Subject: Soft robot arm for our assistance laboratory

Hello,

Our university group studies robots that hand things to people at a table. The arms we have are too heavy to let near a face. We need a soft robot arm moved by air bellows, with a hand, hanging from its own free-standing stand. We would take two a year.

It must hold 300 g at full reach, and reach at least 1 m from shoulder to fingertip. The shoulder should be 1.3 to 1.6 m above the floor. From hanging straight we need 40° forward and back at the shoulder, 50° at the elbow, and 40° in every direction at the wrist. Most work is done in front of the stand. What moves, hand included, may weigh 1.2 kg. The whole may weigh 40 kg, so that two people can lift it, and its feet must stay within a square of 1.05 m.

It works indoors, sometimes near spilt water, so nothing electrical may be on the arm. Our cameras follow the hand by a flat black and white target, at least 30 mm square. Shop air comes at 5 bar through 8 mm tube. Our cabinet gives 24 V at up to 2 A, and commands of 0 to 10 V through a 25-pin D-sub plug. After an emergency stop or a power cut the arm must stay where it is and keep its grip, and it must not start again until somebody resets it.

We can pay about 12,000 euros for each, and that has to carry any tooling. We assume the usual workshop of a laboratory equipment builder: machining, sheet metal, printing, plastics and cloth work, electronics assembly, and outside suppliers for castings, mouldings, profiles and coatings.

Could you send us a proposal?

Kind regards

## Design

## What 300 g at one metre asks of each joint

The worst case is a level forearm with the shoulder 45° forward. The payload then hangs 0.90 m from the shoulder, 0.67 m from the elbow and 0.39 m from the wrist. That alone is 2.7, 2.0 and 1.2 N m (0.3 kg × 9.81 × lever). I estimate the moving parts at 0.32 kg for the upper arm, 0.28 kg for the forearm and 0.33 kg for wrist link and hand. With them the joints must hold about 6.3, 4.0 and 1.9 N m.

Two a year at this price rules out moulds. It also makes every pressure regulator count, since each air line needs one.

## Choosing what is soft and what is not

| Choice | Taken | Alternative | Why it loses |
|---|---|---|---|
| Links | Air-filled cloth tubes, 68 or 80 mm across | Aluminium tube 30 × 1 mm | About 80 g against 28 g of cloth for the upper arm, and hard |
| Joint drive | Two opposed fans of seven pouches | Two opposed fans of three | The open fan spans 209° at the shoulder. Three pouches must each open 70° and swell 38 mm to either side, 54 mm from the fold; seven swell 14 mm |
| Joint axis | Pinned hinge | Cloth fold alone | Some 200 N of thrust would shift the fold |
| Wrist | Three fans at 120° on a cross with two axes | Four fans in crossed pairs | One more regulator and line |
| Hand | Three digits on two shared lines | Two lines for each digit | Fourteen regulators instead of ten |
| Base plate | Aluminium, 4.9 kg | Steel, 14 kg | Takes the whole from 38 to 47 kg |

## Links that must not wrinkle

An air-filled tube begins to wrinkle at π/2 × pressure × radius³. At 1.3 bar and 34 mm radius that is 1.57 × 0.13 × 34³ = 8.0 N m. Upper arm and forearm see up to about 5.5 N m from weight and payload, because the hinges' cheeks carry the moment past the flat ends. At the shoulder's peak torque the upper arm would see 9.5 × 5.5 / 6.3 = 8.3 N m and wrinkle, so before release it must grow to 36 mm radius, which bears 9.5 N m. The root link takes the shoulder's peak of 9.5 N m, so it has 40 mm radius: 13 N m in the round, and an estimated 9.7 N m where its flats are pressed.

The sheet is woven polyethylene between two LDPE films, 0.4 mm thick. Both films seal by heat, so the seams of links, pouches and fingers need no thread or glue. I take 3 bar as what a sealed bag bears; burst tests, and creep tests at 1.3 bar, must confirm it. Relief valves open at 1.5 bar, and at 0.8 bar on the shoulder's fans.

## Fans that push, and cords that hold them in

A pouch's torque is pressure × contact area × lever. With the fan open at the end of its range, the lever at the air hole is about 51 mm at the shoulder and 44 mm at the elbow.

| Joint | Needed, N m | Rated / peak, N m | Pressure | Contact needed |
|---|---|---|---|---|
| Shoulder | 6.3 | 8 / 9.5 | 0.7 bar | 6,300 / (0.07 × 51) = 1,800 mm² |
| Elbow | 4.0 | 5 / 7 | 1.3 bar | 4,000 / (0.13 × 44) = 700 mm² |
| Wrist pitch | 1.9 | 3 / 4.5 | 1.3 bar | smaller still |
| Wrist yaw | 1.9 | 3 / 4 | 1.3 bar | smaller still |

Shoulder pouches are 125 mm wide and reach 120 mm from the fold; elbow pouches are 100 by 90 mm. Contact shrinks as a fan opens. I estimate 9, 6 and 3.5 N m left at the ends of travel.

Air would also drive the fan outward. Braided 1.5 mm cords run like spokes from the hinge to a loop on each pouch's inner seam, so their length is the same at every angle and no seam is pierced. The end pouches of the wrist's fans have a shoe in a pocket instead.

The walls are shaped for the working pose, 33° forward at shoulder and elbow. That is why most front walls are flatter than the rear ones. The cloth gives for the rest of the travel.

## Getting a moment past a limp cloth end

At the shoulder and elbow each link ends in a flat tab between a printed hinge leaf and a clamp. Both have a cheek that lies on the link's nose and thickens from 4 mm at its tip to 9 or 10 mm at its root. The link's air pushes a shoulder cheek outward with about 350 N (0.13 N/mm² on some 50 × 54 mm). It levers about the bar's edge, 14 mm from the screws: 350 × 52 / 14 = 1,300 N over four screws. So these are M4 bolts with flange nuts, sunk in wells clear of the pouches, not screws in inserts.

At the wrist each link's end sits in a cup with three pads, which guide it out to its full radius. At the palm a splint slides into a strap on the wrist link.

## A hand that is never limp

Each digit has a chamber at its back and one at its face, parted by a flat sheet. One line fills the backs, the other the faces, and one of the two is always full. The digits pass through a white palm tube, 56 mm across, and each is held by two screws. The palm's closed end carries the 34 mm target. With cameras following it, no angle sensor or wire is needed on the arm.

## Making two sets a year

| Pieces | Material | Process | What it asks |
|---|---|---|---|
| Link, pouch and digit walls | Laminated weave | Stretched over a pad, trimmed, heat-sealed | A flat rim for the seal |
| Tip folds, lace loops, strap, digits' dividing sheets | Laminated weave | Cut flat; all but the thumb's dividing sheet bent hot | One thickness |
| Forks, tongues, clamps, hubs, cross, palm | PA12 | Powder printing | A way out for the powder |
| Pins, ports | Acetal | Turned from hexagon bar | The head keeps the bar's hexagon |
| Port nuts | Acetal | Sawn from hexagon bar, tapped | Tumbled edges against the film |
| Clamp bars | Acetal | Laser | Flat shape |
| Stack shoes | HDPE | Sawn | Welds to the sheet |
| Washers; target | EPDM; PET | Laser | Flat shape |
| Feet, column, boom, brackets, supply rail | Aluminium 6063-T6 | Sawn, drilled | Constant section |
| Base and root plates | Aluminium 6061-T6 | Laser, drilled | Flat shape |
| Ballast bars | Steel S235 | Laser, zinc-plated | Flat shape |
| Valve plate, stay, jaws, tube guides | Aluminium 5052-H32 | Laser; all but the plate bent | One thickness |
| Interface board | FR4 | Board maker | |

## Stand, air and stop

Four feet of 780 mm form a pinwheel, turned 35° under the column so that their tips reach into the corners of the 1.05 m square. They span 1,037 mm each way. A steel bar on each tip adds 2.2 kg of ballast in all. The nearest tipping edge is 516 mm from the column's centre, so about 37 kg of stand resists with 37 × 9.81 × 0.516 = 187 N m, against some 6 N m from the arm. It takes a push of 187 / 1.45 = 129 N at shoulder height to tip it. Feet of 500 and 550 mm, square to the column and without ballast, would leave 330 mm and roughly 100 N m, and a person's push of 100 / 1.45 = 69 N would tip them. Even at the full 40 kg the stand would bear at most 40 × 9.81 × 0.52 / 1.45 = 141 N there, so whether it bears someone leaning on the column has to be worked out, and tested.

Bought parts include a filter regulator set to 2.5 bar, a dump valve, ten 0 to 2 bar regulators with safety valves, push-in fittings and the stop button. Seven lines feed the fans, one the links and two the hand, all in 6 mm tube. The lines for the lower joints come down as a slack band that crosses the elbow just behind its axis, so bending doesn't stretch it. Slack for the joints lies in a bow beyond the boom.

A stop cuts the dump valve and the regulators. The regulators then shut both ways and trap the air. A relay stays out until the reset button is pressed. Meanwhile your cabinet must freeze its commands, or the reset could move the arm; you have yet to confirm that.

## Building and servicing it

Slot nuts go in first, then base, column, boom and valve plate. Ports go into their walls before the bags are sealed, since their nuts lie inside. The arm is built from the root link outward: hinge, link, fans, laces. Palm, digits and tubes come last. To change a fan, pull its tube and untie its laces.

## Check against the request

| Target | Verdict |
|---|---|
| 300 g at full reach | To be tested with the soft covers on; rated torques exceed the need without them. The grip is still to be worked out, from the digits' 0.6 N m and their cloth's friction |
| Reach 1 m | Met: 1.12 m to the thumb's tip |
| Shoulder 1.3 to 1.6 m up | Met: 1.45 m |
| Work in front of the stand | Met as drawn: 0.90 m out, the arm's line is 0.34 + 0.90 × cos 24° = 1.16 m before the column's centre and 0.25 m aside; to be redone for the greater angle |
| Travel 40° / 50° / 40° | Missed with the elbow bent far back, where a wrist fan can brush the tubes beside the valve plate. Otherwise laid out for 45° / 60° / at least 45°; to be tested under load, and for touch. Before release the root link must be clamped at a greater angle to the boom, still to be worked out together with the tubes' way to the arm; the arm then works more askew |
| Moving mass 1.2 kg | 0.93 kg estimated, without the soft covers; to be weighed with them and the arm's tubes |
| Whole 40 kg | 38 kg estimated, without tubes, leads, soft covers and the board's box; to be weighed with them |
| Feet within 1.05 m | Met: 1.04 × 1.04 m |
| Nothing electrical on the arm | Met: only tubes and cords go there |
| Spilt water near the stand | Open: the interface board is bare, and needs a splash-proof box |
| Fit to be let near a face | Missed: hinges, wrist hubs and palm are hard, and need the soft covers named below |
| Target 30 mm | Met: 34 mm |
| 5 bar air, 8 mm tube | Met: the filter regulator has an 8 mm socket and passes on 2.5 bar |
| 24 V, 2 A; 0 to 10 V; 25-pin D-sub | Met: 34 W, or 1.4 A |
| Holds after a stop, waits for reset | Reset met; holding depends on leakage, to be tested |
| 12,000 euros | Not costed; shared hand lines, printed joints, stock profiles and no moulds serve it. To be costed before release, with pads for 37 shapes of wall |

Weak spots, of which I don't accept the first two:

- The root link's flats have only 2% in hand at the shoulder's peak torque, and that by an estimate. The peak must come down or the link grow wider.
- A squeezed fan can exceed its peak torque, so the controller must limit pressure by angle. Whether your cabinet can, even with the target hidden, you have yet to confirm.
- The digits can't be commanded singly.
- After a stop the fans and digits stay full until the arm is reset or someone pulls the safety valves' knobs.

A third I don't accept: the printed hinges are hard spots on a soft arm, and near a face they can't stay bare. Before release, hinges, wrist hubs and palm need soft covers, which must clear the fans, their cords and the target, and add to the moving mass and to what the joints must hold.

None of the changes due before release is in the model yet: it still has the root link at the smaller angle and with only 2% in hand, an upper arm of 34 mm radius, and bare interface board, hinges, wrist hubs and palm.

design.py (build123d, millimetres) builds the pieces and their assembly, and ends with product, the parts list, where each made piece names the folder of its shop programs. Its other words: bodies: what moves as one, the first standing still; joins: how the copies of a body hold; joints: a tree, each at 0 in the pose drawn; flexible: thin and springy; couples: gears, screws, belts and cables; cables: drawn only; order: each copy with the way it comes from, and how far; show: about six seconds of the product at work; slings: cloth or cord fast to two bodies; bends: pressed aside as the other moves; yearly: how many are made in a year; spec: the ratings, loads, sizes and flows of such a product; drives: what moves each axis; tools: tool points with their payload. Part 1 of 3:

FILE: design.py
"""Inflatable robot arm on its stand: air-filled links, fans of pouches at the joints, and a hand of three pleated fingers."""
import functools
import math
import warnings
from collections import defaultdict, namedtuple
from contextlib import contextmanager

from build123d import *


warnings.filterwarnings("ignore", ".*nable to clean")

# ---- Pose and skeleton. In a link's frame X is its hinge, -Y its front, and it hangs along -Z.
SHOULDER_AT = (112, -338, 1450)
ARM_YAW = -24
SHOULDER_BEND, ELBOW_BEND = 33, 33
ROOT_LENGTH = 330
UPPER_LENGTH, FORE_LENGTH, LAST_LENGTH = 325, 280, 264
WRIST_CLOCK, LAST_CLOCK = 15, 59
CROSS_HALF = 12  # from the wrist's centre to each of its axes
PALM_AT, PALM_SKEW, PALM_PITCH = (-26, -22, -318), -22, 9

WALL = 0.4
INSET = 0.6 * WALL  # of a bulge's inside, all round
BAR, RELIEF_BAR, SHOULDER_BAR, SHOULDER_RELIEF_BAR = 1.3, 1.5, 0.7, 0.8  # the most that a bag is given, and its relief valve; sealed bags of this sheet bear 3 bar
ROUND = 0.552  # handle of a quarter circle

# ---- Links. A nose is a list of runs, a run four rows of (distance from the joint, half width, height).
LINK_R, LAST_R, LINK_SEAM = 34, 40, 7
ROOT_R = 40
TAB_FROM, TAB_HALF, TAB_HOLES, TAB_HOLE_AT = 10, 49, (-29, -9, 9, 29), 24
CHEEK_TAPER, CLAMP_SCREW = 6, 4
# facet: the height at the joint and the angle of the plane on which a cheek lies; held: how far from the joint a cheek, splint or cup reaches;
# taper: the angle by which a cheek thickens inward from that plane, from its tip to its root; screw: the thread that passes the tab's holes
Nose = namedtuple("Nose", "runs tab half holes hole_at facet held taper screw", defaults=(0, 3))


def flat_runs(r):
    return [[(35, TAB_HALF - LINK_SEAM, 0), (38, 40, r - 10), (54, r, r), (82, r, r)]]


SHOULDER_NOSE = Nose(flat_runs(LINK_R), TAB_FROM, TAB_HALF, TAB_HOLES, TAB_HOLE_AT, (18, 8), 90, CHEEK_TAPER, CLAMP_SCREW)
ELBOW_NOSE = SHOULDER_NOSE._replace(facet=(0, 21), held=76)
ROOT_NOSE = SHOULDER_NOSE._replace(runs=flat_runs(ROOT_R))
NECK_FROM, NECK_HALF, NECK_HOLES, NECK_HOLE_AT, NECK_WELD, CUP_FROM = 32, 18, (-5, 5), 38, 45, 55


def neck(cone, r, cup_to):
    """A link's end in a wrist hub: gathered at its tab, and then a cone that has the link's full radius at the cup's mouth"""
    runs = [[(NECK_WELD, NECK_HALF, 0), (NECK_WELD + 0.5, cone - 7, 0.55 * cone), (CUP_FROM - 6, cone - 2, cone - 2), (CUP_FROM, cone, cone)],
            [(CUP_FROM + (cup_to - CUP_FROM) * k / 3, *[cone + (r - cone) * k / 3] * 2) for k in range(4)]]
    return Nose(runs, NECK_FROM, NECK_HALF, NECK_HOLES, NECK_HOLE_AT, None, cup_to)


FORE_NECK, LAST_NECK = neck(28.5, LINK_R, 95), neck(33, LAST_R, 85)
HAND_NOSE = Nose([[(18, 39, 0), (23, 39, 22), (42, LAST_R, LAST_R), (76, LAST_R, LAST_R)]], 0, 39, TAB_HOLES, 8, (7, 25), 62)  # its facet is on the rear only
Link = namedtuple("Link", "length top bottom port port_turn")
ROOT = Link(ROOT_LENGTH, ROOT_NOSE._replace(tab=8, hole_at=17, facet=(25, 8), taper=0, screw=3), ROOT_NOSE, 121, 0)
UPPER = Link(UPPER_LENGTH, SHOULDER_NOSE, ELBOW_NOSE, 157, 0)
FORE = Link(FORE_LENGTH, ELBOW_NOSE, FORE_NECK, 90, 0)
LAST = Link(LAST_LENGTH, LAST_NECK, HAND_NOSE, 142, -21)

# ---- Pouches. Size: width, reach from the fold, how far the sides and the outer edge draw in, where the air hole and the lace loops lie, and where the air begins.
POUCH_SEAM, AIR_HOLE = 6, 8
CORD, HINGE_CORDS, WRIST_CORDS, LOOP_WIDE = 1.5, 43.5, 5, 12
Pouch = namedtuple("Pouch", "width reach waist notch air loops near port")
SHOULDER_POUCH = Pouch(125, 120, 7, (7, 7, 4), 54, (-HINGE_CORDS, HINGE_CORDS), 26, None)
SHOULDER_BAG = SHOULDER_POUCH._replace(reach=175, port=0.76)
ELBOW_POUCH = Pouch(100, 90, 4, (6, 3, 3), 45, (-HINGE_CORDS, HINGE_CORDS), 24, None)
ELBOW_BAG = ELBOW_POUCH._replace(reach=142, notch=(5, 5, 3), port=0.76)
WRIST_POUCH = Pouch(86, 99, 6, (11, 1, 4), 42, (0,), 17, None)
WRIST_LONG_BAG = WRIST_POUCH._replace(reach=184, waist=10, notch=(4, 4, 2), port=0.76)
WRIST_SHORT_BAG = WRIST_POUCH._replace(reach=128, notch=(4, 4, 2), port=0.78)
WRIST_FOLD, PAD_ANGLES = 27, {1: 8, -1: 14}  # the wrist stacks fold this far from the centre line, and end on the upper (1) and lower (-1) hub's pads at these angles
# One wall of a pouch: its size, the angle from its seam to the flat where it is pressed, its bulge, and whether it is blind, without holes.
Wall = namedtuple("Wall", "pouch press bulge blind")
WALLS = {
    "Shoulder bag foot": Wall(SHOULDER_BAG, 5, 13, True),
    "Shoulder bag top": Wall(SHOULDER_BAG, 15, 24, False),
    "Shoulder wall squeezed": Wall(SHOULDER_POUCH, 7.5, 14, False),
    "Shoulder wall easy": Wall(SHOULDER_POUCH, 15, 21, False),
    "Shoulder wall spread": Wall(SHOULDER_POUCH, 24, 33, False),
    "Shoulder end front": Wall(SHOULDER_POUCH, 21, 34, True),
    "Shoulder end rear": Wall(SHOULDER_POUCH, 9, 18, True),
    "Elbow bag foot": Wall(ELBOW_BAG, 3, 7, True),
    "Elbow bag top": Wall(ELBOW_BAG, 7, 14, False),
    "Elbow wall squeezed": Wall(ELBOW_POUCH, 7, 9, False),
    "Elbow wall easy": Wall(ELBOW_POUCH, 14, 17, False),
    "Elbow end front": Wall(ELBOW_POUCH, 18, 20, True),
    "Elbow end rear": Wall(ELBOW_POUCH, 14, 17, True),
    "Long bag foot": Wall(WRIST_LONG_BAG, 6, 14, True),
    "Long bag top": Wall(WRIST_LONG_BAG, 22, 30, False),
    "Short bag foot": Wall(WRIST_SHORT_BAG, 6, 12, True),
    "Short bag top": Wall(WRIST_SHORT_BAG, 14, 17, False),
    "Wrist wall easy": Wall(WRIST_POUCH, 14, 25, False),
    "Wrist wall spread": Wall(WRIST_POUCH, 20, 25, False),
    "Wrist end front": Wall(WRIST_POUCH, 8, 25, True),
    "Wrist end side": Wall(WRIST_POUCH, 16, 28, True),
}
# The walls of each stack in order, from the upper link to the lower; two make a pouch.
SQUEEZED, EASY, SPREAD = "Shoulder wall squeezed", "Shoulder wall easy", "Shoulder wall spread"
SHOULDER_FRONT = ["Shoulder bag foot", "Shoulder bag top", EASY, *[SQUEEZED] * 10, "Shoulder end front"]
SHOULDER_REAR = ["Shoulder bag foot", "Shoulder bag top", *[EASY] * 3, SPREAD, SPREAD, *[EASY] * 4, SQUEEZED, SQUEEZED, "Shoulder end rear"]
ELBOW_FRONT = ["Elbow bag foot", "Elbow bag top", *["Elbow wall squeezed"] * 11, "Elbow end front"]
ELBOW_REAR = ["Elbow bag foot", "Elbow bag top", "Elbow wall squeezed", *["Elbow wall easy"] * 10, "Elbow end rear"]
WRIST_FRONT = ["Long bag foot", "Long bag top", "Wrist wall spread", *["Wrist wall easy"] * 3, *["Wrist wall spread"] * 3, "Wrist end front"]
WRIST_SIDE = ["Short bag foot", "Short bag top", *["Wrist wall easy"] * 2, *["Wrist wall spread"] * 2, "Wrist wall easy", *["Wrist wall spread"] * 2, "Wrist end side"]

# ---- Ports: a hexagon-headed bush through the wall, M12 x 1 outside and M5 inside. A spanner holds its head while the nut or an elbow is tightened.
SEAT_R, SEAT_RISE, SEAT_DEEP, PORT_D, PORT_HOLE, PORT_BORE = 11.5, 0.3, 5, 12, 12.5, 5
PORT_PITCH, PORT_CHAMFER, PORT_HEAD_T, NUT_AF, NUT_T = 1, 0.6, 4, 19, 4.5
WASHER_D, WASHER_T, WASHER_SQUEEZE = 18.5, 1.5, 0.3  # the nut draws the head 20% into the rubber
PORT_NECK_D, PORT_NECK_LONG = 10.6, 1.5 * PORT_PITCH  # the thread's relief lets the nut run home, and keeps the washer
PORT_TOP, PORT_END = WASHER_T - WASHER_SQUEEZE + PORT_HEAD_T, -WALL - NUT_T - PORT_CHAMFER
PORT_THREAD_TO = PORT_TOP - PORT_HEAD_T - PORT_NECK_LONG

# ---- Hand. Along a finger, distances count from the palm's axis.
PALM_D, PALM_HALF, PALM_WALL, FINGER_SPACING, MARKER, MARKER_T = 56, 78, 3, 45, 34, 0.5
FINGER_SEAM, ROOT_HALF, ROOT_HIGH, ROOT_END, FINGER_HALF, FINGER_HIGH, TAIL_HIGH = 4, 18, 20, 38, 22, 22, 12
# Stations of the pleats, curl as drawn, the tip's weld and end, and the heights at the back's pleats and at the face's creases.
# Each face is as long as its diaphragm, so it creases where the digit is curled, and lets it straighten when it is filled.
Finger = namedtuple("Finger", "pleats curl weld tip pleat crease ears screws")
FINGER = Finger((ROOT_END, 61, 84, 107, 130), 56, 182, 192, 17, 17, -17, -1)  # ears: their station; screws: from the face (-1) or the back
THUMB = Finger((ROOT_END, 124, 150, 176), 0, 202, 213, 16, 20.5, 17, 1)
# Back and face each have a root, with the first pleat, and a pleated end, which lies over the root by LAP and is sealed to it on the root's pad.
# The lap works in shear, with 0.2 MPa at full pressure
LAP, LAP_AT, CREASE_WIDE = 8, 50, 1.2
Sheet = namedtuple("Sheet", "finger back root")
DIGIT_SHEETS = {f"{name} {'root ' * root}{side}": Sheet(finger, side == "back", root)
                for name, finger in (("Finger", FINGER), ("Thumb", THUMB)) for side in ("back", "face") for root in (True, False)}
TAIL_PORT, TAIL_WELD, TAIL_END, TIP_FOLD, LAYERS = -42, -63, -69, 9, 3 * WALL
DIGIT_EAR_AT, DIGIT_EAR_R, BOSS_D, BOSS_PILOT, BOSS_DEEP, ACCESS_D = 25, 5, 7.5, 2.3, 11, 7  # two screws hold each digit in the palm

# ---- Hinges between the links
CLEAR = {3: 3.4, 4: 4.5, 5: 5.5, 6: 6.6}
PIN_D, PIN_PLAY, PIN_HEAD, PIN_HEAD_T, PIN_TIP, GROOVE_D, GROOVE_W, GROOVE_GAP, CLIP_T = 5, 0.3, 7, 1.5, 2, 3.2, 0.65, 0.3, 0.6
HEAD_PLAY = 0.4  # a pin's hexagon head lies in a pocket, so that it doesn't turn; its clip keeps it in
EAR_R, EAR_BLEND, LEAF_HALF, LEAF_TO, LEAF_T, CLAMP_T, INSERT_D = 6.5, 2, 37, 32, 9, 6.5, 4
LUG_T, BAR_T, BAR_HIGH, NECK_BAR_HALF, NECK_BAR_HIGH = 4.5, 3, 14, 10, 10
FORK_EARS, TONGUE_EARS, FORK_SEAT = ((6, 10.6), (23.4, LEAF_HALF)), ((11, 23),), 28
BOLLARD_R, BOLLARD_LONG, BOLLARD_RIM, BOLLARD_RIM_T = 6, 2 * (HINGE_CORDS - LEAF_HALF), 9, 1.5
CHEEK_T, CHEEK_WIDE, SPLINT_WIDE, STRAP_AT = 4, 56, 20, 46
HEEL_FROM, CHEEK_GUSSET = TAB_FROM + 3, 3  # a cheek's web slopes down past the tab's screws, as a heel
WELL_D, WELL_FLOOR, CLAMP_NUT_T = 11, 5, 4.5  # the heads and nuts of these screws lie in wells, clear of the pouches
SPLINT_ROOT, SPLINT_FLARE, SPLINT_GUSSET = 44, (24, 36), 5  # the splint's width at its web, and from where to where it narrows
CROSS_EAR, HUB_EAR, WRIST_EAR_R, WRIST_EAR_HIGH, WRIST_BAR_HALF = (7.5, 13), (13.4, 19), 5.5, 7, 3.5
CROSS_DISC, CROSS_DISC_T, CROSS_EYE, CROSS_EYE_AT = 21, 4, 4, 14.5
HUB_FLOOR, HUB_FLOOR_T, HUB_BLEND, CUP_T, CUP_RING, CUP_PLAY, PAD_WIDE = NECK_FROM - 1, 5, 2, 3, 68, 0.3, 30
SHOE_WIDE, SHOE_LONG, SHOE_T, SHOE_AT, SHOE_PLAY = 12, 30, 2, 50, 1.2

# ---- Stand: profiles with 8 mm slots for M6 nuts
FOOT, FOOT_SLOTS, FOOT_LENGTH = 60, (-15, 15), 780
BASE_TURN = 35  # of base plate and feet under the column, so that the feet reach into the corners of their square
BALLAST, BALLAST_T, BALLAST_HOLES = (160, 56), 8, ((-50, -15), (50, 15))  # a steel bar on each foot's tip
COLUMN, COLUMN_SLOTS, SLOT_PITCH = 100, (-35, -15, 15, 35), 30
SLOT = ((4, 0), (4, 2), (7.5, 2), (7.5, 4.5), (3.5, 9))  # half width, depth
NUT_BALL = 5
BASE, BASE_T = 300, 20
FLOOR = FOOT + BASE_T
BRACKET_WIDE, BRACKET_T = 57, 8
Bracket = namedtuple("Bracket", "leg web holes")
COLUMN_BRACKET, CORNER_BRACKET, PLATE_BRACKET = Bracket(60, 38, (49, 49)), Bracket(56, 29, (45, 45)), Bracket(56, 29, (45, 35))
ROOT_PLATE_T, ROOT_PLATE_X, ROOT_PLATE_Y, ROOT_PLATE_SCREWS = 8, (-30, 180), (-400, -275), (-375, -300)
BOOM_UNDER, BOOM_LENGTH = SHOULDER_AT[2] + ROOT_LENGTH + ROOT_PLATE_T, 370
COLUMN_LENGTH = BOOM_UNDER + FOOT + 62 - FLOOR

# ---- Bent strips: straight legs, bends between them (up is positive), and holes as (leg, along, across, diameter)
Strip = namedtuple("Strip", "thick width radius legs bends holes")
STAY_FROM, STAY_FOOT, STAY_LEAN, STAY_T, STAY_R = 1505, 45, 35, 5, 8
STAY = Strip(STAY_T, BRACKET_WIDE, STAY_R, (STAY_FOOT, (BOOM_UNDER - STAY_FROM - STAY_FOOT - STAY_R - STAY_T) / math.cos(math.radians(STAY_LEAN)), STAY_FOOT),
             (STAY_LEAN, 90 - STAY_LEAN), [(leg, at, x, CLEAR[6]) for leg, at in ((0, 16), (2, 29)) for x in FOOT_SLOTS])
JAW_T, JAW_FOOT, JAW_STEP, JAW_BLADE = 4, 34, 34, 70
JAW_FACET, JAW_SLOPE = ROOT.top.facet
JAW_OUT = JAW_FACET + JAW_STEP * math.tan(math.radians(JAW_SLOPE)) - JAW_T * math.tan(math.radians(45 - JAW_SLOPE / 2)) - 2 * JAW_T - WALL
JAW = Strip(JAW_T, 80, JAW_T, (JAW_FOOT, JAW_STEP - 4 * JAW_T, JAW_OUT, JAW_BLADE), (90, 90, JAW_SLOPE - 90),
            [*((0, 12, x, CLEAR[5]) for x in (-20, 20)), *((1, ROOT.top.hole_at - 2 * JAW_T, x, CLEAR[3]) for x in TAB_HOLES)])
GUIDE = Strip(2, 33, 2, (17, 11, 23), (90, -90), [(leg, at, x, CLEAR[4]) for leg, at in ((0, 8), (2, 14)) for x in (-10, 10)])
GUIDE_FROM, GUIDE_HEIGHTS = 97, (1235, 1125)
STRAP_R, STRAP_SLOPE = 1, 60
STRAP_BEND = (2 * STRAP_R + WALL) * (1 - math.cos(math.radians(STRAP_SLOPE)))
STRAP_SIDE = (CHEEK_T + 0.2 - STRAP_BEND) / math.sin(math.radians(STRAP_SLOPE))
STRAP = Strip(WALL, 18, STRAP_R, (5, STRAP_SIDE, SPLINT_WIDE - 1, STRAP_SIDE, 5), (STRAP_SLOPE, -STRAP_SLOPE, -STRAP_SLOPE, STRAP_SLOPE), [])
LOOP_R, LOOP_SLOPE = 0.8, 15
LOOP_SIDE = (LOOP_R - WALL - (2 * LOOP_R + WALL) * (1 - math.cos(math.radians(LOOP_SLOPE)))) / math.sin(math.radians(LOOP_SLOPE))
LACE_LOOP = Strip(WALL, LOOP_WIDE, LOOP_R, (POUCH_SEAM, LOOP_SIDE, 1, 1, LOOP_SIDE, POUCH_SEAM), (-LOOP_SLOPE, LOOP_SLOPE, 180, LOOP_SLOPE, -LOOP_SLOPE), [])

# ---- Valve plate, and what stands on its back
PLATE_WIDE, PLATE_FROM, PLATE_TO, PLATE_T, PLATE_CORNER, PLATE_BRACKET_AT = 285, 780, 1660, 5, 3, 1495
REGULATOR_X, REGULATOR_HEIGHTS, REGULATOR_HOLE = 102.5, [1402 - 94.5 * k for k in range(5)], 17
REGULATOR, REGULATOR_HIGH, GAUGE_THREAD, GAUGE_PITCH = 50, 82, 9.73, 0.907  # the gauge port is G1/8
RAIL_WIDE, RAIL_T, RAIL_BORE, RAIL_FROM, RAIL_LENGTH, RAIL_SCREWS, RAIL_THREAD = 44, 22, 10.5, 1005, 440, (70, 355), 12
FILTER_AT, DUMP_AT, UNIT_HOLE, UNIT_FOOT = (102, 888), (22, 888), 32, 4
STOP_AT, STOP_BOX, STOP_HOLE, STOP_BUTTONS = (-117, 1598), (84, 48, 42), 49, (17, -26)  # on the plate's front, facing whoever works at the arm
BOARD_AT, BOARD_SIZE, BOARD_T, BOARD_CORNER, BOARD_HOLE_IN, SPACER = (-66, 824), (150, 84), 1.6, 2, 5, 6
BOARD_HOLES = [(sx * (BOARD_SIZE[0] / 2 - BOARD_HOLE_IN), sy * (BOARD_SIZE[1] / 2 - BOARD_HOLE_IN)) for sx in (-1, 0, 1) for sy in (-1, 1)]
BOARD_SOCKETS = [(13 * (k - 4.5), 27 - 14 * (k % 2)) for k in range(10)]
BOARD_VALVE, BOARD_STOP, BOARD_SUPPLY, BOARD_DSUB = (-58, -33), (-38, -33), (-16, -33), (36, -30)

# ---- Push-in fittings for 6 mm tube, and the ties that keep the tubes in a band
TUBE, FITTING_D, ELBOW_HIGH, ELBOW_REACH, TEE_REACH, TIE_PITCH, TIE_WIDE, TIE_T = 6, 14, 18, 24, 18, 6.6, 7, 1.4
FITTING_EYE, FITTING_EYE_AT = 8, 8.5
SOCKET, FLAG_HALF, VALVE_HALF, SUPPLY_TUBE, INLET_REACH, REGULATOR_REACH = 11, 12, 24, 8, 20, 38
PORT_HIGH, LEAD, PLUG_HIGH, SOCKET_HIGH = RAIL_T + ELBOW_HIGH, 4, 14, 7
SUPPLY_PLUG_D, SUPPLY_PLUG_LONG, SUPPLY_PLUG_AT = 15, 46, (-24, 270)
LEAD_CLIP_AT, LEAD_CLIP_T = 680, 4


# ==== Shapes of the air bags

def sine(degrees):
    return math.sin(math.radians(degrees))


def cosine(degrees):
    return math.cos(math.radians(degrees))


def tangent(degrees):
    return math.tan(math.radians(degrees))


def bezier(points):
    """A curve by its control points; a line if they are in line."""
    points = [Vector(p) for p in points]
    way = (points[-1] - points[0]).normalized()
    if all((p - points[0]).cross(way).length < 1e-9 for p in points):
        return Edge.make_line(points[0], points[-1])
    return Edge.make_bezier(*points)


def patch(net):
    """A face by its rows of control points; a plane face if they lie in one plane."""
    net = [[Vector(p) for p in row] for row in net]
    normal = (net[-1][-1] - net[0][0]).cross(net[-1][0] - net[0][-1]).normalized()
    if all(abs((p - net[0][0]).dot(normal)) < 1e-9 for row in net for p in row):
        return Face(Wire([bezier(side) for side in (net[0], [row[-1] for row in net], net[-1], [row[0] for row in net])]))
    return Face.make_bezier_surface(net)


def both_sides(nets):
    return [[[(side * x, y, z) for x, y, z in row] for row in net] for side in (1, -1) for net in nets]


def outline(nets):
    """The face within the seam of a bulge, whose nets run from its centre line to its right edge."""
    edges = []
    for half in (both_sides(nets)[:len(nets)], both_sides(nets)[len(nets):]):
        edges += [bezier(half[0][0]), *(bezier([row[-1] for row in net]) for net in half), bezier(half[-1][-1])]
    return Face(Wire(edges))


def closed(faces):
    solid = Solid(Shell(faces))
    return solid if solid.volume > 0 else -solid


def bulge(nets):
    return closed([*map(patch, both_sides(nets)), outline(nets)])


def seat(plane, sink, deep):
    """The low cone on whose top a port's washer bears; sink gives its inside."""
    with BuildPart() as cone:
        with Locations(plane.offset(-sink)):
            Cone(SEAT_R - 0.4 * sink + deep, SEAT_R - 0.4 * sink, deep, align=(Align.CENTER, Align.CENTER, Align.MAX))
    return cone.part


def filled(nets, lift, flats, port, sink, deep=SEAT_DEEP):
    """The room under a wall: a bulge, pressed flat at some planes, with a seat for its port."""
    with BuildPart() as room:
        add(bulge(nets).moved(Pos(0, 0, lift)))
        for plane in flats:
            split(bisect_by=plane.offset(-sink), keep=Keep.BOTTOM)
        if port:
            add(seat(port, sink, deep))
    return room.part


def pouch_net(wall, grow):
    """Half a pillow on the fold X, reaching along Y: its corners stand out, its edges draw in."""
    pouch = wall.pouch
    half, near, far = pouch.width / 2 - POUCH_SEAM + grow, pouch.near - grow, pouch.reach - POUCH_SEAM + grow
    rows = zip((0, 0.03, 0.3, 0.68, 0.95, 1), (0, 0.9, 1.2, 1.15, 0.85, 0), (0, 0.1, 1.2, 1.5, 0.4, 0), (0, 0, 0, 0.2, 1, 1))
    columns = list(zip((0, 0.5, 0.92, 1), (1, 1, 0.66, 0), (*pouch.notch, 0)))
    return [[(across * (half - waist * pouch.waist), near + along * (far - near) - edge * notch, high * full * wall.bulge) for across, full, notch in columns]
            for along, high, waist, edge in rows]


def press_plane(wall):
    return Plane.XY.rotated((wall.press, 0, 0))


def bag_port(wall):
    """Where the port stands on the top wall of a stack's first bag."""
    crown = Edge.make_bezier(*(row[0] for row in pouch_net(wall, 0)))
    at, way = crown.position_at(wall.pouch.port), crown.tangent_at(wall.pouch.port)
    return Plane(at + Vector(0, 0, WALL), x_dir=(1, 0, 0), z_dir=Vector(1, 0, 0).cross(way)).offset(SEAT_RISE)


def pouch_room(wall):
    return filled([pouch_net(wall, -INSET)], 0, [press_plane(wall)], has_port(wall) and bag_port(wall), WALL)


def has_port(wall):
    return bool(wall.pouch.port) and not wall.blind


def pouch_seam(wall):
    return outline([pouch_net(wall, POUCH_SEAM)])


def pouch_holes(wall):
    """Frame and diameter of the holes for the air to the next pouch and for the port"""
    holes = []
    if not wall.blind:
        holes.append((press_plane(wall).location * Pos(0, wall.pouch.air), AIR_HOLE))
    if has_port(wall):
        holes.append((bag_port(wall).location, PORT_HOLE))
    return holes


def pouch_wall(name):
    """One wall of a pouch."""
    wall = WALLS[name]
    with BuildPart() as sheet:
        extrude(pouch_seam(wall), WALL, dir=(0, 0, 1))
        add(filled([pouch_net(wall, 0)], WALL, [press_plane(wall)], has_port(wall) and bag_port(wall), 0))
        add(pouch_room(wall), mode=Mode.SUBTRACT)
        for frame, d in pouch_holes(wall):
            with Locations(frame):
                Cylinder(d / 2, 4 * WALL, mode=Mode.SUBTRACT)
    return sheet.part


def link_nets(link, grow):
    """Half a tube with its two noses, from its upper joint along -Y; its seam lies in XY."""
    top = [[(-at, half, high) for at, half, high in run] for run in link.top.runs]
    bottom = [[(at - link.length, half, high) for at, half, high in run[::-1]] for run in link.bottom.runs[::-1]]
    runs = [*top, [top[-1][-1], bottom[0][0]], *bottom]
    ends = {runs[0][0][0]: grow, runs[-1][-1][0]: -grow}
    return [[[(across * (half + grow), y + ends.get(y, 0), full * max(high - WALL, 0)) for across, full in ((0, 1), (ROUND, 1), (1, ROUND), (1, 0))] for y, half, high in run] for run in runs]


def flat_high(nose, along):
    """The height of the flat that a cheek presses into a nose, this far from the joint."""
    high, slope = nose.facet
    return high + nose.held * tangent(slope) - (nose.held - along) * tangent(slope + nose.taper)


def link_facets(link, front):
    """The flats where cheeks, jaws and splint press on a link's noses."""
    facets = []
    for nose, y, way in ((link.top, 0, -1), (link.bottom, -link.length, 1)):
        if nose.facet and not (front and nose is HAND_NOSE):
            slope = nose.facet[1] + nose.taper
            facets.append(Plane((0, y, flat_high(nose, 0)), x_dir=(1, 0, 0), z_dir=(0, -way * sine(slope), cosine(slope))))
    return facets


def link_port(link):
    radius = link.top.runs[-1][-1][1]
    return Plane(Pos(0, -link.port) * Rot(0, link.port_turn, 0) * Pos(0, 0, radius + SEAT_RISE))


def link_room(link, front):
    return filled(link_nets(link, -INSET), 0, link_facets(link, front), front and link_port(link), WALL, 2 * SEAT_DEEP)


def link_seam(link):
    """The flat rim of a link's sheet, with a tab and its screw holes at each end."""
    with BuildSketch() as rim:
        add(outline(link_nets(link, LINK_SEAM)))
        for nose, y, way in ((link.top, 0, -1), (link.bottom, -link.length, 1)):
            weld = nose.runs[0][0][0]
            with Locations((0, y + way * (nose.tab + weld) / 2)):
                Rectangle(2 * nose.half, weld - nose.tab)
            with Locations(*[(x, y + way * nose.hole_at) for x in nose.holes]):
                Circle(CLEAR[nose.screw] / 2, mode=Mode.SUBTRACT)
    return rim.sketch


def link_sheet(link, front):
    """The front or rear sheet of a link."""
    with BuildPart() as sheet:
        extrude(link_seam(link), WALL, dir=(0, 0, 1))
        add(filled(link_nets(link, 0), WALL, link_facets(link, front), front and link_port(link), 0, 2 * SEAT_DEEP))
        add(link_room(link, front), mode=Mode.SUBTRACT)
        if front:
            with Locations(link_port(link)):
                Cylinder(PORT_HOLE / 2, 4 * WALL, mode=Mode.SUBTRACT)
    return sheet.part


def curl_radius(finger):
    return (finger.pleats[-1] - finger.pleats[0]) / math.radians(finger.curl)


def spine_at(finger, s):
    """The frame on a finger's middle plane at s: X across, Y toward the tip, Z toward the pleated back."""
    first, last = finger.pleats[0], finger.pleats[-1]
    if not finger.curl or s <= first:
        return Pos(0, s)
    turned, radius = finger.curl * min((s - first) / (last - first), 1), curl_radius(finger)
    return Pos(0, first, -radius) * Rot(-turned, 0, 0) * Pos(0, max(s - last, 0), radius)


def port_station(sheet):
    """The port on the thumb's back lies level with the elbows on the fingers' backs, so that one cross joins the three"""
    return -(LAYERS / 2 + TAIL_HIGH + PORT_TOP + ELBOW_HIGH) if sheet.finger is THUMB and sheet.back else TAIL_PORT


def finger_runs(sheet):
    """Runs of rows (station, shift along it, half width, half flat, height, and the sheets under it) toward the tip."""
    finger, back, pleats = sheet.finger, sheet.back, sheet.finger.pleats
    span, start, end, gap = pleats[-1] - pleats[-2], LAP_AT - LAP / 2, LAP_AT + LAP / 2, CREASE_WIDE / 2
    fold = (FINGER_HALF - 1, 2, finger.pleat if back else finger.crease)
    crest = (FINGER_HALF + 2, 2, 2 * FINGER_HIGH - fold[2] + 2 * back)
    rise = (FINGER_HALF, 2, crest[2] - 6) if back else crest
    crown = (FINGER_HALF, 2, FINGER_HIGH + 1.5 * (finger is FINGER))
    lap = [(start, 0, *crown), (start, LAP / 3, *crown), (end, -LAP / 3, *crown), (end, 0, *crown)]
    if sheet.root:
        seat_half, palm = SEAT_R - 0.2, PALM_D / 2
        tail, root, flat = (ROOT_HALF, seat_half, TAIL_HIGH), (ROOT_HALF, 2, ROOT_HIGH), (ROOT_HALF, seat_half, 0)
        near, far = TAIL_PORT - seat_half, port_station(sheet) + seat_half
        full = max(6 - palm, far + 7)
        curves = [[(TAIL_END, 0, *flat)],
                  [(TAIL_WELD, 0, *flat), (TAIL_WELD, 4, ROOT_HALF, seat_half, 0.5 * TAIL_HIGH), (near, -3, *tail), (near, 0, *tail)],
                  [(far, 0, *tail), (far, 3, *tail), (full, -3, *root), (full, 0, *root)],
                  [(palm, 0, *root), (palm, 2, *root), (ROOT_END, -6, *(crest if finger is FINGER else crown)), (ROOT_END, -gap, *fold)],
                  [(ROOT_END, gap, *fold), (ROOT_END, 6, *crown), (start, -1.5, *crown), (start, -WALL, *crown)], lap]
    else:
        tip, reach = (FINGER_HALF - 1, 2, 0), finger.weld - pleats[-1]
        plain = max(end + 2 * WALL, pleats[1] - span)  # the thumb is plain as far as here
        curves = [[(*row, 1) for row in lap], [(end, WALL, *crown)],
                  [(plain, 0, *crown), (plain, 1, *crown), (pleats[1], -span / 4.5, *crown), (pleats[1], -gap, *fold)],
                  *([(a, gap, *fold), (a, span / 3, *rise), (b, -span / 3.5, *crest), (b, -gap, *fold)] for a, b in zip(pleats[1:], pleats[2:])),
                  [(pleats[-1], gap, *fold), (pleats[-1], reach / 2.5, *crest), (finger.weld, -reach / 4, FINGER_HALF - 1, 2, 15), (finger.weld, 0, *tip)],
                  [(finger.tip, 0, *tip)]]
    runs = [curves[0]]
    for curve in curves[1:]:  # straight runs lie between the curves
        runs += [[runs[-1][-1], curve[0]], curve]
    return [run for run in runs if len(run) > 1]


def finger_section(outer, half, flat, high, under=0):
    """Control points (across, out) of the five curves across the inner or outer face of a finger's sheet."""
    layer = under + outer
    w, base = half + (layer - 1) * INSET, (layer + 0.5) * WALL
    arc = [(flat, base + high), (flat + ROUND * (w - flat), base + high), (w, base + ROUND * high), (w, base)]
    right = [arc, [(w, base), (half + FINGER_SEAM, base)]]
    return [*([(-x, n) for x, n in curve[::-1]] for curve in right[::-1]), [(-flat, base + high), (flat, base + high)], *right]


def sheet_frame(sheet):
    """A digit's sheet is drawn with its bulge up and its two ends about equally steep."""
    return Rot(0, 0 if sheet.back else 180, 0) * Rot(0 if sheet.root else sheet.finger.curl / 2, 0, 0)


def finger_skin(sheet, section):
    """A solid along a digit's sheet through closed sections."""
    finger, side, frame = sheet.finger, 1 if sheet.back else -1, sheet_frame(sheet)
    loops = [[[[(frame * spine_at(finger, s) * Pos(x, shift, side * n)).position for x, n in curve] for curve in section(*size)] for s, shift, *size in run]
             for run in finger_runs(sheet)]
    faces = [patch(net) for run in loops for net in zip(*run)]
    return closed([*faces, *(Face(Wire([bezier(curve) for curve in end])) for end in (loops[0][0], loops[-1][-1]))])


def finger_port(sheet):
    return sheet_frame(sheet) * Pos(0, port_station(sheet)) * Rot(0, 0 if sheet.back else 180, 0) * Pos(0, 0, LAYERS / 2 + TAIL_HIGH)


def finger_sheet(name):
    """The root or the end of a digit's back or face. It is laid over a pad"""
    sheet = DIGIT_SHEETS[name]

    def section(*size):
        outer, inner = finger_section(True, *size), finger_section(False, *size)
        return [*outer, [outer[-1][-1], inner[-1][-1]], *inner, [inner[0][0], outer[0][0]]]
    with BuildPart() as piece:
        add(finger_skin(sheet, section))
        if sheet.root:
            with Locations(finger_port(sheet)):
                Cylinder(PORT_HOLE / 2, 4 * WALL, mode=Mode.SUBTRACT)
    return piece.part


# ==== Pieces of sheet

def make_shoulder_bag_foot():
    return pouch_wall("Shoulder bag foot")


def make_shoulder_bag_top():
    return pouch_wall("Shoulder bag top")


def make_shoulder_wall_squeezed():
    return pouch_wall("Shoulder wall squeezed")


def make_shoulder_wall_easy():
    return pouch_wall("Shoulder wall easy")


def make_shoulder_wall_spread():
    return pouch_wall("Shoulder wall spread")


def make_shoulder_end_front():
    return pouch_wall("Shoulder end front")


def make_shoulder_end_rear():
    return pouch_wall("Shoulder end rear")


def make_elbow_bag_foot():
    return pouch_wall("Elbow bag foot")


def make_elbow_bag_top():
    return pouch_wall("Elbow bag top")


def make_elbow_wall_squeezed():
    return pouch_wall("Elbow wall squeezed")


def make_elbow_wall_easy():
    return pouch_wall("Elbow wall easy")


def make_elbow_end_front():
    return pouch_wall("Elbow end front")


def make_elbow_end_rear():
    return pouch_wall("Elbow end rear")


def make_long_bag_foot():
    return pouch_wall("Long bag foot")


def make_long_bag_top():
    return pouch_wall("Long bag top")


def make_short_bag_foot():
    return pouch_wall("Short bag foot")


def make_short_bag_top():
    return pouch_wall("Short bag top")


def make_wrist_wall_easy():
    return pouch_wall("Wrist wall easy")


def make_wrist_wall_spread():
    return pouch_wall("Wrist wall spread")


def make_wrist_end_front():
    return pouch_wall("Wrist end front")


def make_wrist_end_side():
    return pouch_wall("Wrist end side")


def make_root_link_front():
    return link_sheet(ROOT, front=True)


def make_root_link_rear():
    return link_sheet(ROOT, front=False)


def make_upper_arm_front():
    return link_sheet(UPPER, front=True)


def make_upper_arm_rear():
    return link_sheet(UPPER, front=False)


def make_forearm_front():
    return link_sheet(FORE, front=True)


def make_forearm_rear():
    return link_sheet(FORE, front=False)


def make_wrist_link_front():
    return link_sheet(LAST, front=True)


def make_wrist_link_rear():
    return link_sheet(LAST, front=False)


def make_finger_root_back():
    return finger_sheet("Finger root back")


def make_finger_back():
    return finger_sheet("Finger back")


def make_finger_root_face():
    return finger_sheet("Finger root face")


def make_finger_face():
    return finger_sheet("Finger face")


def make_thumb_root_back():
    return finger_sheet("Thumb root back")


def make_thumb_back():
    return finger_sheet("Thumb back")


def make_thumb_root_face():
    return finger_sheet("Thumb root face")


def make_thumb_face():
    return finger_sheet("Thumb face")


def strip_legs(strip):
    """The frame at the start of each leg of a bent strip, on its underside."""
    at, frames = Location(), []
    for leg, bend in zip(strip.legs, (*strip.bends, 0)):
        frames.append(at)
        lift = strip.radius + strip.thick if bend > 0 else -strip.radius
        at = at * Pos(leg, 0, lift) * Rot(0, -bend, 0) * Pos(0, 0, -lift)
    return frames


def strip_holes(strip):
    """The frame on the upper face at each hole."""
    return [strip_legs(strip)[leg] * Pos(along, across, strip.thick) for leg, along, across, _ in strip.holes]


def bent(strip):
    with BuildPart() as piece:
        for frame, leg, bend in zip(strip_legs(strip), strip.legs, (*strip.bends, 0)):
            with BuildSketch(Plane(frame * Pos(leg, 0, strip.thick / 2) * Plane.YZ.location)) as end:
                Rectangle(strip.width, strip.thick)
            extrude(end.sketch, -leg)
            if bend:
                centre = Plane(frame * Pos(leg, 0, strip.radius + strip.thick if bend > 0 else -strip.radius))
                revolve(end.sketch, Axis(centre.origin, centre.y_dir * (-1 if bend > 0 else 1)), abs(bend))
        for frame, hole in zip(strip_holes(strip), strip.holes):
            with Locations(frame):
                Cylinder(hole[3] / 2, 2 * strip.thick, mode=Mode.SUBTRACT)
    return piece.part


# The flat sheet that parts a digit's two chambers. It is narrower where it passes the palm, has two ears there, and reaches into the tip's fold
DIAPHRAGM = Strip(WALL, 2 * (FINGER_HALF + FINGER_SEAM), curl_radius(FINGER) - WALL / 2, (FINGER.pleats[0] - TAIL_END, FINGER.tip + WALL - FINGER.pleats[-1]), (-FINGER.curl,), [])
THUMB_DIAPHRAGM = DIAPHRAGM._replace(legs=(THUMB.tip + WALL - TAIL_END,), bends=())
DIAPHRAGM_TRIM = [[(along, side * (half + FINGER_SEAM)) for along, half in ((0, ROOT_HALF), (PALM_D / 2 + 1 - TAIL_END, ROOT_HALF), (DIAPHRAGM.legs[0] - 1, FINGER_HALF), (0, FINGER_HALF))[::side]]
                  for side in (-1, 1)]
TIP = Strip(WALL, 2 * (FINGER_HALF - 1 + FINGER_SEAM), LAYERS / 2, (TIP_FOLD, TIP_FOLD), (180,), [])


def digit_ears(finger):
    """They stand out beyond the seams, in the diaphragm's flat"""
    with BuildSketch() as ears:
        with Locations((finger.ears - TAIL_END, 0)):
            SlotCenterToCenter(2 * DIGIT_EAR_AT, 2 * DIGIT_EAR_R, rotation=90)
            with Locations((0, -DIGIT_EAR_AT), (0, DIGIT_EAR_AT)):
                Circle(CLEAR[3] / 2, mode=Mode.SUBTRACT)
    return ears.sketch


def ear_seats(finger):
    """The frames under the heads of a digit's two screws."""
    return [Plane((side * DIGIT_EAR_AT, finger.ears, 0), x_dir=(1, 0, 0), z_dir=(0, 0, finger.screws)).offset(WALL / 2).location for side in (-1, 1)]


def diaphragm(strip, finger):
    with BuildPart() as sheet:
        add(bent(strip))
        with BuildSketch():
            for corners in DIAPHRAGM_TRIM:
                Polygon(*corners, align=None)
        extrude(amount=WALL, mode=Mode.SUBTRACT)
        extrude(digit_ears(finger), WALL)
    return sheet.part


def make_finger_diaphragm():
    return diaphragm(DIAPHRAGM, FINGER)


def make_thumb_diaphragm():
    return diaphragm(THUMB_DIAPHRAGM, THUMB)


def make_tip_fold():
    """A strip folded over a digit's sealed tip."""
    return bent(TIP)


def make_lace_loop():
    """A strip folded round the lace, and sealed to both sides of a pouch's inner seam."""
    return bent(LACE_LOOP)


def make_splint_strap():
    """The loop on the wrist link's rear sheet in which the palm's splint lies."""
    return bent(STRAP)


# ==== Hinges, palm and ports

UP = (Align.CENTER, Align.CENTER, Align.MIN)
DOWN = (Align.CENTER, Align.CENTER, Align.MAX)


def on_facet(nose, along):
    """The frame on a nose's rear flat, this far from the joint. The link hangs along -Z; Y runs away from the joint, Z outward."""
    high, slope = nose.facet
    return Plane((0, high + along * math.tan(math.radians(slope)), -along), x_dir=(1, 0, 0), z_dir=(0, cosine(slope), sine(slope))).location


def web_span(nose):
    """A cheek's web stands between the tab's screws and the nose."""
    return nose.hole_at + 3.5, nose.runs[0][0][0] - 1


def cheek(nose):
    """A rounded plate that lies on a nose's flat, on a web with a heel. The link's tab is limp, so the joint's moment passes through the plate's root"""
    (high, slope), (start, end) = nose.facet, web_span(nose)
    root, steep = start + CHEEK_T * sine(slope), slope + nose.taper
    top = (high + start * tangent(slope) + CHEEK_T - 1, -start)
    with BuildPart() as part:
        with BuildSketch(Plane(on_facet(nose, (root + nose.held) / 2)).offset(CHEEK_T)):
            RectangleRounded(CHEEK_WIDE, (nose.held - root) / cosine(slope), 3)
        extrude(amount=-3 * CHEEK_T)
        split(bisect_by=Plane((0, flat_high(nose, 0), 0), x_dir=(1, 0, 0), z_dir=(0, cosine(steep), sine(steep))))
        fillet([edge for face in part.faces().sort_by(SortBy.AREA)[-2:] for edge in face.edges()], 1.2)
        with BuildSketch(Plane.YZ):
            Polygon((WALL, -HEEL_FROM), (WALL, -end), (flat_high(nose, end) - CHEEK_GUSSET, -end), (flat_high(nose, end + CHEEK_GUSSET) + 1, -end - CHEEK_GUSSET), top,
                    (top[0] * HEEL_FROM / start, -HEEL_FROM), align=None)
        extrude(amount=CHEEK_WIDE / 2 - 3, both=True)
    return part.part


def splint(nose):
    """A rounded plate that lies on a nose's flat, in the strap. It takes the hand's moment past the limp tab, and so widens toward its web"""
    start, end = web_span(nose)
    root = start + CHEEK_T
    side = [(wide / 2, (along - root) / cosine(nose.facet[1])) for wide, along in zip((SPLINT_ROOT, SPLINT_ROOT, SPLINT_WIDE, SPLINT_WIDE), (root, *SPLINT_FLARE, nose.held))]
    with BuildPart() as part:
        with BuildSketch(Plane(on_facet(nose, root))) as plan:
            Polygon(*side, *[(-x, y) for x, y in side[::-1]], align=None)
            fillet(plan.vertices(), 3)
        extrude(amount=CHEEK_T)
        fillet([edge for face in part.faces().sort_by(SortBy.AREA)[-2:] for edge in face.edges()], 1.2)
        with BuildSketch(Plane.YZ):  # its outer corner is cut away for the far finger's elbow
            Polygon((WALL, -start), (WALL, -end), (flat_high(nose, end) - SPLINT_GUSSET, -end), (flat_high(nose, end + SPLINT_GUSSET) + 1, -end - SPLINT_GUSSET),
                    (flat_high(nose, root) + 3, -root), (flat_high(nose, start) - 3, -start), align=None)
        extrude(amount=SPLINT_ROOT / 2 - 3, both=True)
    return part.part


# The frames under the screws' heads on a clamp, and under their nuts on a leaf
WELLS = [Pos(x, WALL + WELL_FLOOR, -TAB_HOLE_AT) * Rot(-90, 0, 0) for x in TAB_HOLES]


def tab_holder(nose, thick):
    """A bar along a link's tab, with a cheek that the stack presses on the link's nose.

    The link's air levers the cheek outward about the bar's edge, so that edge lies far from the screws"""
    with BuildPart() as part:
        with BuildSketch(Plane.XZ.offset(-WALL)):
            with Locations((0, -(TAB_FROM + LEAF_TO) / 2)):
                RectangleRounded(2 * LEAF_HALF, LEAF_TO - TAB_FROM, 1)
        extrude(amount=-thick)
        add(cheek(nose))
        with Locations(*WELLS):
            Cylinder(WELL_D / 2, LEAF_HALF, align=UP, mode=Mode.SUBTRACT)
            Cylinder(CLEAR[CLAMP_SCREW] / 2, WELL_FLOOR, align=DOWN, mode=Mode.SUBTRACT)
    return part.part


def pin_seats(half):
    """The frames under the heads of the two pins on the axis X."""
    return [Rot(0, side, 0) * Pos(0, 0, half) for side in (-90, 90)]


def head_pockets(half):
    with BuildPart() as pockets:
        with BuildSketch(*map(Plane, pin_seats(half))):
            RegularPolygon((PIN_HEAD + HEAD_PLAY) / 2, 6, major_radius=False)
        extrude(amount=LEAF_HALF)
    return pockets.part


def leaf(nose, ears):
    """Half a hinge, behind the link's tab, with ears on the axis X. A fork has a bollard at each end for the stacks' cords"""
    back = WALL + LEAF_T
    with BuildPart() as half:
        add(tab_holder(nose, LEAF_T))
        for inner, outer in ears:
            with BuildSketch(Plane.YZ.offset(inner), Plane.YZ.offset(-outer)):
                Circle(EAR_R)
                Polygon((-5, -3), (-2, 0.5 - TAB_FROM), (WALL, 0.5 - TAB_FROM), (WALL, -TAB_FROM - 2), (back, -TAB_FROM - 2), (back, EAR_BLEND - TAB_FROM), (6, -1), align=None)
            extrude(amount=outer - inner)
        roots = [(side * x, side * way) for ear in ears for x, way in zip(ear, (-1, 1)) if x < LEAF_HALF for side in (-1, 1)]
        with BuildSketch(Plane.XZ.offset(-WALL)):  # the blends between ears and bar
            with Locations(*[(x, -TAB_FROM) for x, _ in roots]):
                Rectangle(2 * EAR_BLEND, 2 * EAR_BLEND)
            with Locations(*[(x + way * EAR_BLEND, EAR_BLEND - TAB_FROM) for x, way in roots]):
                Circle(EAR_BLEND, mode=Mode.SUBTRACT)
        extrude(amount=-LEAF_T)
        for side in (-1, 1):
            axis = Plane((0, 0, 0), z_dir=(side, 0, 0))
            if ears is FORK_EARS:
                with Locations(axis.offset(LEAF_HALF)):
                    Cylinder(BOLLARD_R, BOLLARD_LONG, align=UP)
                    with Locations((0, 0, BOLLARD_LONG)):
                        Cylinder(BOLLARD_RIM, BOLLARD_RIM_T, align=UP)
            with Locations(axis):
                Cylinder(PIN_D / 2, LEAF_HALF + 1, align=UP, mode=Mode.SUBTRACT)
            with Locations(*[axis.offset(min(outer, FORK_SEAT)) for _, outer in ears]):
                Cone(PIN_D / 2, PIN_D / 2 + 0.4, 0.4, align=DOWN, mode=Mode.SUBTRACT)
        add(head_pockets(FORK_SEAT), mode=Mode.SUBTRACT)
    return half.part


def make_shoulder_fork():
    return leaf(SHOULDER_NOSE, FORK_EARS)


def make_shoulder_tongue():
    return leaf(SHOULDER_NOSE, TONGUE_EARS)


def make_shoulder_clamp():
    return tab_holder(SHOULDER_NOSE, CLAMP_T)


def make_elbow_fork():
    return leaf(ELBOW_NOSE, FORK_EARS)


def make_elbow_tongue():
    return leaf(ELBOW_NOSE, TONGUE_EARS)


def make_elbow_clamp():
    return tab_holder(ELBOW_NOSE, CLAMP_T)


@functools.cache
def yoke(ear, base, mouth):
    """A bar with two ears on the axis X; the bar's back lies base above the axis, and the bores begin mouth from the middle."""
    with BuildPart() as part:
        with Locations((0, 0, WRIST_EAR_HIGH)):
            Box(2 * ear[1], 2 * WRIST_BAR_HALF, base - WRIST_EAR_HIGH, align=UP)
        with BuildSketch(Plane.YZ.offset(ear[0]), Plane.YZ.offset(-ear[1])):
            Circle(WRIST_EAR_R)
            Polygon((-5, 3), (5, 3), (WRIST_BAR_HALF, WRIST_EAR_HIGH), (-WRIST_BAR_HALF, WRIST_EAR_HIGH), align=None)
            Circle(PIN_D / 2, mode=Mode.SUBTRACT)
        extrude(amount=ear[1] - ear[0])
        add(head_pockets(mouth), mode=Mode.SUBTRACT)
        with Locations(*pin_seats(mouth)):
            Cone(PIN_D / 2, PIN_D / 2 + 0.4, 0.4, align=DOWN, mode=Mode.SUBTRACT)
    return part.part


# The two axes of the wrist in its own frame; Z points to the hub on each.
PITCH_AXIS, YAW_AXIS = Pos(0, 0, CROSS_HALF), Pos(0, 0, -CROSS_HALF) * Rot(0, 0, 90) * Rot(180, 0, 0)


def make_wrist_cross():
    """Two yokes back to back on a disc, which has two eyes for each stack's lace"""
    with BuildPart() as cross:
        Cylinder(CROSS_DISC, CROSS_DISC_T)
        with Locations(*[Rot(0, 0, turn) * Pos(side * WRIST_CORDS, -CROSS_EYE_AT) for turn in STACK_TURNS for side in (-1, 1)]):
            Cylinder(CROSS_EYE / 2, CROSS_DISC_T, mode=Mode.SUBTRACT)
        with Locations(PITCH_AXIS * Rot(180, 0, 0), YAW_AXIS * Rot(180, 0, 0)):
            add(yoke(CROSS_EAR, CROSS_HALF, CROSS_EAR[1]))
    return cross.part


def pad_plane(turn, way):
    """The face on which a wrist stack ends: on the upper hub (way 1) or on the lower (-1)."""
    return Plane(Rot(0, 0, turn) * Plane((0, -WRIST_FOLD, 0), x_dir=(1, 0, 0), z_dir=(0, -cosine(PAD_ANGLES[way]), -way * sine(PAD_ANGLES[way]))).location)


def shoe_seat(turn, way):
    """The floor of the pocket in a pad, in which a stack's shoe lies."""
    return pad_plane(turn, way).location * Pos(0, way * SHOE_AT, -SHOE_T)


# Each hub's tab clamp: Z points into the link, and the screws come from -Y.
UPPER_CLAMP, LOWER_CLAMP = Rot(0, 0, 180 - WRIST_CLOCK), Rot(0, 0, LAST_CLOCK) * Rot(0, 180, 0)
STACK_TURNS, HUB_SEAT = (0, 120, 240), HUB_EAR[1] - PIN_HEAD_T

def hub(axis, clamp, nose, way):
    """A cup that turns on the cross and takes a link's end; its floor has a lug for the link's tab.

    Three pads for the stacks stand on the floor along the cup's wall, and run on beyond its ring to where the link has its full radius"""
    base, lug_top = HUB_FLOOR - HUB_FLOOR_T, NECK_HOLE_AT + NECK_BAR_HIGH / 2
    (_, cone, _), (_, full, _) = nose.runs[-1][0], nose.runs[-1][-1]

    def bore(z):
        return cone + CUP_PLAY + (full - cone) * (z - CUP_FROM) / (nose.held - CUP_FROM)
    with BuildPart() as part:
        with Locations(clamp * Pos(0, 0, base)):
            Cone(bore(base) + CUP_T, bore(CUP_RING) + CUP_T, CUP_RING - base, align=UP)
        with BuildSketch(*[Plane(Rot(0, 0, turn) * Plane.YZ.location) for turn in STACK_TURNS]) as pads:
            Polygon(*[(-r, way * z) for r, z in ((0, base), *((WRIST_FOLD + z * math.tan(math.radians(PAD_ANGLES[way])), z) for z in (base, nose.held)), (0, nose.held))], align=None)
            fillet(pads.vertices().sort_by(Axis.X)[:2], HUB_BLEND)
        extrude(amount=PAD_WIDE / 2, both=True)
        with BuildSketch(Plane(clamp * Plane.XZ.location)) as room:
            Polygon((0, HUB_FLOOR), (bore(HUB_FLOOR), HUB_FLOOR), (bore(nose.held - 2), nose.held - 2), (bore(nose.held) + 1, nose.held), (0, nose.held), align=None)
            fillet(room.vertices().group_by(Axis.Y)[0].sort_by(Axis.X)[-1], HUB_BLEND)
        revolve(axis=Axis.Z, mode=Mode.SUBTRACT)
        with BuildSketch(Plane(clamp * Plane.XZ.location)):  # slits for the link's seams
            edge = [(NECK_HALF, NECK_WELD - LINK_SEAM - CUP_PLAY), (bore(NECK_WELD), NECK_WELD), (bore(nose.held + 1), nose.held + 1)]
            Polygon(*[(side * (r + LINK_SEAM + CUP_PLAY), z) for side in (1, -1) for r, z in edge[::side]], align=None)
        extrude(amount=WALL + CUP_PLAY, both=True, mode=Mode.SUBTRACT)
        with BuildSketch(Plane(clamp * Pos(0, 0, NECK_HOLE_AT) * Plane.XZ.location)):  # a window for the bar and its screws
            RectangleRounded(2 * NECK_BAR_HALF + 1, NECK_BAR_HIGH + 1, 2.5)
        extrude(amount=2 * full, mode=Mode.SUBTRACT)
        with BuildSketch(Plane(clamp * Plane.YZ.location)):  # the lug, with a foot
            Polygon((WALL, HUB_FLOOR), (WALL + 2 * LUG_T, HUB_FLOOR), (WALL + LUG_T, NECK_HOLE_AT - ACCESS_D / 2 - 0.5), (WALL + LUG_T, lug_top), (WALL, lug_top), align=None)
        extrude(amount=NECK_HALF, both=True)
        with Locations(axis):
            add(yoke(HUB_EAR, HUB_FLOOR - CROSS_HALF - 1, HUB_SEAT))
        underside = min(part.faces().filter_by(Plane.XY), key=lambda face: abs(way * face.center().Z - base))
        fillet(underside.inner_wires()[0].edges(), HUB_BLEND)
        with Locations(*[clamp * Pos(x, WALL + LUG_T, NECK_HOLE_AT) * Rot(-90, 0, 0) for x in NECK_HOLES]):  # the inserts' seats, and the iron's way to them
            Cylinder(INSERT_D / 2, LUG_T, align=DOWN, mode=Mode.SUBTRACT)
            Cylinder(ACCESS_D / 2, 2 * full, align=UP, mode=Mode.SUBTRACT)
        with Locations(*[shoe_seat(turn, way) for turn in STACK_TURNS]):
            Box(SHOE_WIDE + SHOE_PLAY, SHOE_LONG + SHOE_PLAY, 2 * SHOE_T, align=UP, mode=Mode.SUBTRACT)
    return part.part


def make_upper_hub():
    return hub(PITCH_AXIS, UPPER_CLAMP, FORE_NECK, 1)


def make_lower_hub():
    return hub(YAW_AXIS, LOWER_CLAMP, LAST_NECK, -1)


def make_stack_shoe():
    """A polyethylene plate, heat-sealed to the end of a wrist stack. The air presses it into its pocket, whose wall takes the end pouch's thrust"""
    with BuildPart() as shoe:
        Box(SHOE_WIDE, SHOE_LONG, SHOE_T, align=UP)
    return shoe.part


def clamp_bar(half, high, holes):
    with BuildPart() as bar:
        with BuildSketch():
            RectangleRounded(2 * half, high, 2)
            with Locations(*[(x, 0) for x in holes]):
                Circle(CLEAR[3] / 2, mode=Mode.SUBTRACT)
        extrude(amount=BAR_T)
    return bar.part


def make_palm_bar():
    return clamp_bar(LEAF_HALF, BAR_HIGH, TAB_HOLES)


def make_neck_bar():
    return clamp_bar(NECK_BAR_HALF, NECK_BAR_HIGH, NECK_HOLES)


HINGE_GRIP, WRIST_GRIP = FORK_SEAT - FORK_EARS[0][0], HUB_SEAT - CROSS_EAR[0]


def pin(grip):
    """A headed pivot pin along -Z, with a groove for a DIN 6799 clip"""
    r, groove = (PIN_D - PIN_PLAY) / 2, -grip - GROOVE_GAP
    tip = groove - GROOVE_W - PIN_TIP
    with BuildPart() as part:
        with BuildSketch(Plane.XZ):
            Polygon((0, 0), (0, tip), (r - 0.5, tip), (r, tip + 0.5), (r, groove - GROOVE_W), (GROOVE_D / 2, groove - GROOVE_W), (GROOVE_D / 2, groove),
                    (r, groove), (r, 0), align=None)
        revolve(axis=Axis.Z)
        with BuildSketch():
            RegularPolygon(PIN_HEAD / 2, 6, major_radius=False)
        extrude(amount=PIN_HEAD_T)
    return part.part


def make_hinge_pin():
    return pin(HINGE_GRIP)


def make_wrist_pin():
    return pin(WRIST_GRIP)


PALM = Pos(*PALM_AT) * Rot(0, PALM_SKEW, 0) * Rot(PALM_PITCH, 0, 0)  # in the wrist link's frame
DIGITS = {"near finger": (FINGER, Pos(-FINGER_SPACING) * Rot(0, 0, 180)), "far finger": (FINGER, Pos(FINGER_SPACING) * Rot(0, 0, 180)), "thumb": (THUMB, Rot(-90, 0, 0))}
LAST_END = Pos(0, 0, -LAST_LENGTH) * Rot(0, 180, 0)
PALM_CLAMP = Pos(0, 0, HAND_NOSE.hole_at - LAST_LENGTH)
DIGIT_SEATS = [place * seat * Pos(0, 0, -WALL) for finger, place in DIGITS.values() for seat in ear_seats(finger)]


def palm_room():
    """The palm's hollow, less the bosses on which the digits' ears are screwed"""
    with BuildPart() as room:
        with Locations(Plane.YZ.offset(PALM_WALL - PALM_HALF)):
            Cylinder(PALM_D / 2 - PALM_WALL, 2 * PALM_HALF, align=UP)
        with Locations(*DIGIT_SEATS):
            Cylinder(BOSS_D / 2, PALM_D / 2, align=DOWN, mode=Mode.SUBTRACT)
    return room.part


def make_palm():
    """A tube along X, shut at the marker's end. The digits pass through it; a lug holds it to the wrist link's tab, and a splint keeps it in line."""
    link, top, slope = PALM.inverse(), HAND_NOSE.hole_at + BAR_HIGH / 2 - LAST_LENGTH, math.tan(math.radians(-PALM_SKEW))
    with BuildPart() as palm:
        with Locations(Plane.YZ):
            Cylinder(PALM_D / 2, 2 * PALM_HALF)
        fillet(palm.edges().filter_by(GeomType.CIRCLE).sort_by(Axis.X)[0], 1.5)
        with BuildSketch(Plane(link * Plane.XZ.offset(-WALL).location)):
            Polygon(*[(x, PALM_AT[2] + slope * (x - PALM_AT[0]) - 6) for x in (-LEAF_HALF, LEAF_HALF)], (LEAF_HALF, top), (-LEAF_HALF, top), align=None)
        extrude(amount=-LUG_T)
        add(link * LAST_END * splint(HAND_NOSE))
        add(palm_room(), mode=Mode.SUBTRACT)
        for _, place in DIGITS.values():  # a window with slits for the seams; those on the tip's side pass the ears too
            with BuildSketch(Plane(place * Plane.XZ.location)):
                RectangleRounded(2 * ROOT_HALF + 0.8, 2 * ROOT_HIGH + LAYERS + 0.4, ROOT_HALF - 2.5)
                Rectangle(2 * (ROOT_HALF + FINGER_SEAM) + 0.6, LAYERS + 0.2)
            extrude(amount=PALM_D / 2 + 8, both=True, mode=Mode.SUBTRACT)
            with Locations(place * Pos(0, PALM_D / 2)):
                Box(2 * (DIGIT_EAR_AT + DIGIT_EAR_R) + 1, 3 * PALM_WALL, LAYERS + 0.2, mode=Mode.SUBTRACT)
        with Locations(*DIGIT_SEATS):
            Cylinder(BOSS_PILOT / 2, BOSS_DEEP, align=DOWN, mode=Mode.SUBTRACT)
            Cylinder(ACCESS_D / 2, PALM_D / 2 + 8, align=UP, mode=Mode.SUBTRACT)
        with Locations(Plane((0, ROOT_HIGH, -port_station(DIGIT_SHEETS["Thumb back"])), z_dir=(0, 1, 0))):  # a notch in the lug for the cross on the thumb's back
            Cylinder(FITTING_D / 2, PALM_D / 2, align=UP, mode=Mode.SUBTRACT)
        with Locations(*[link * PALM_CLAMP * Pos(x, WALL) * Rot(-90, 0, 0) for x in TAB_HOLES]):
            Cylinder(INSERT_D / 2, 2 * LUG_T + 1, mode=Mode.SUBTRACT)
    return palm.part
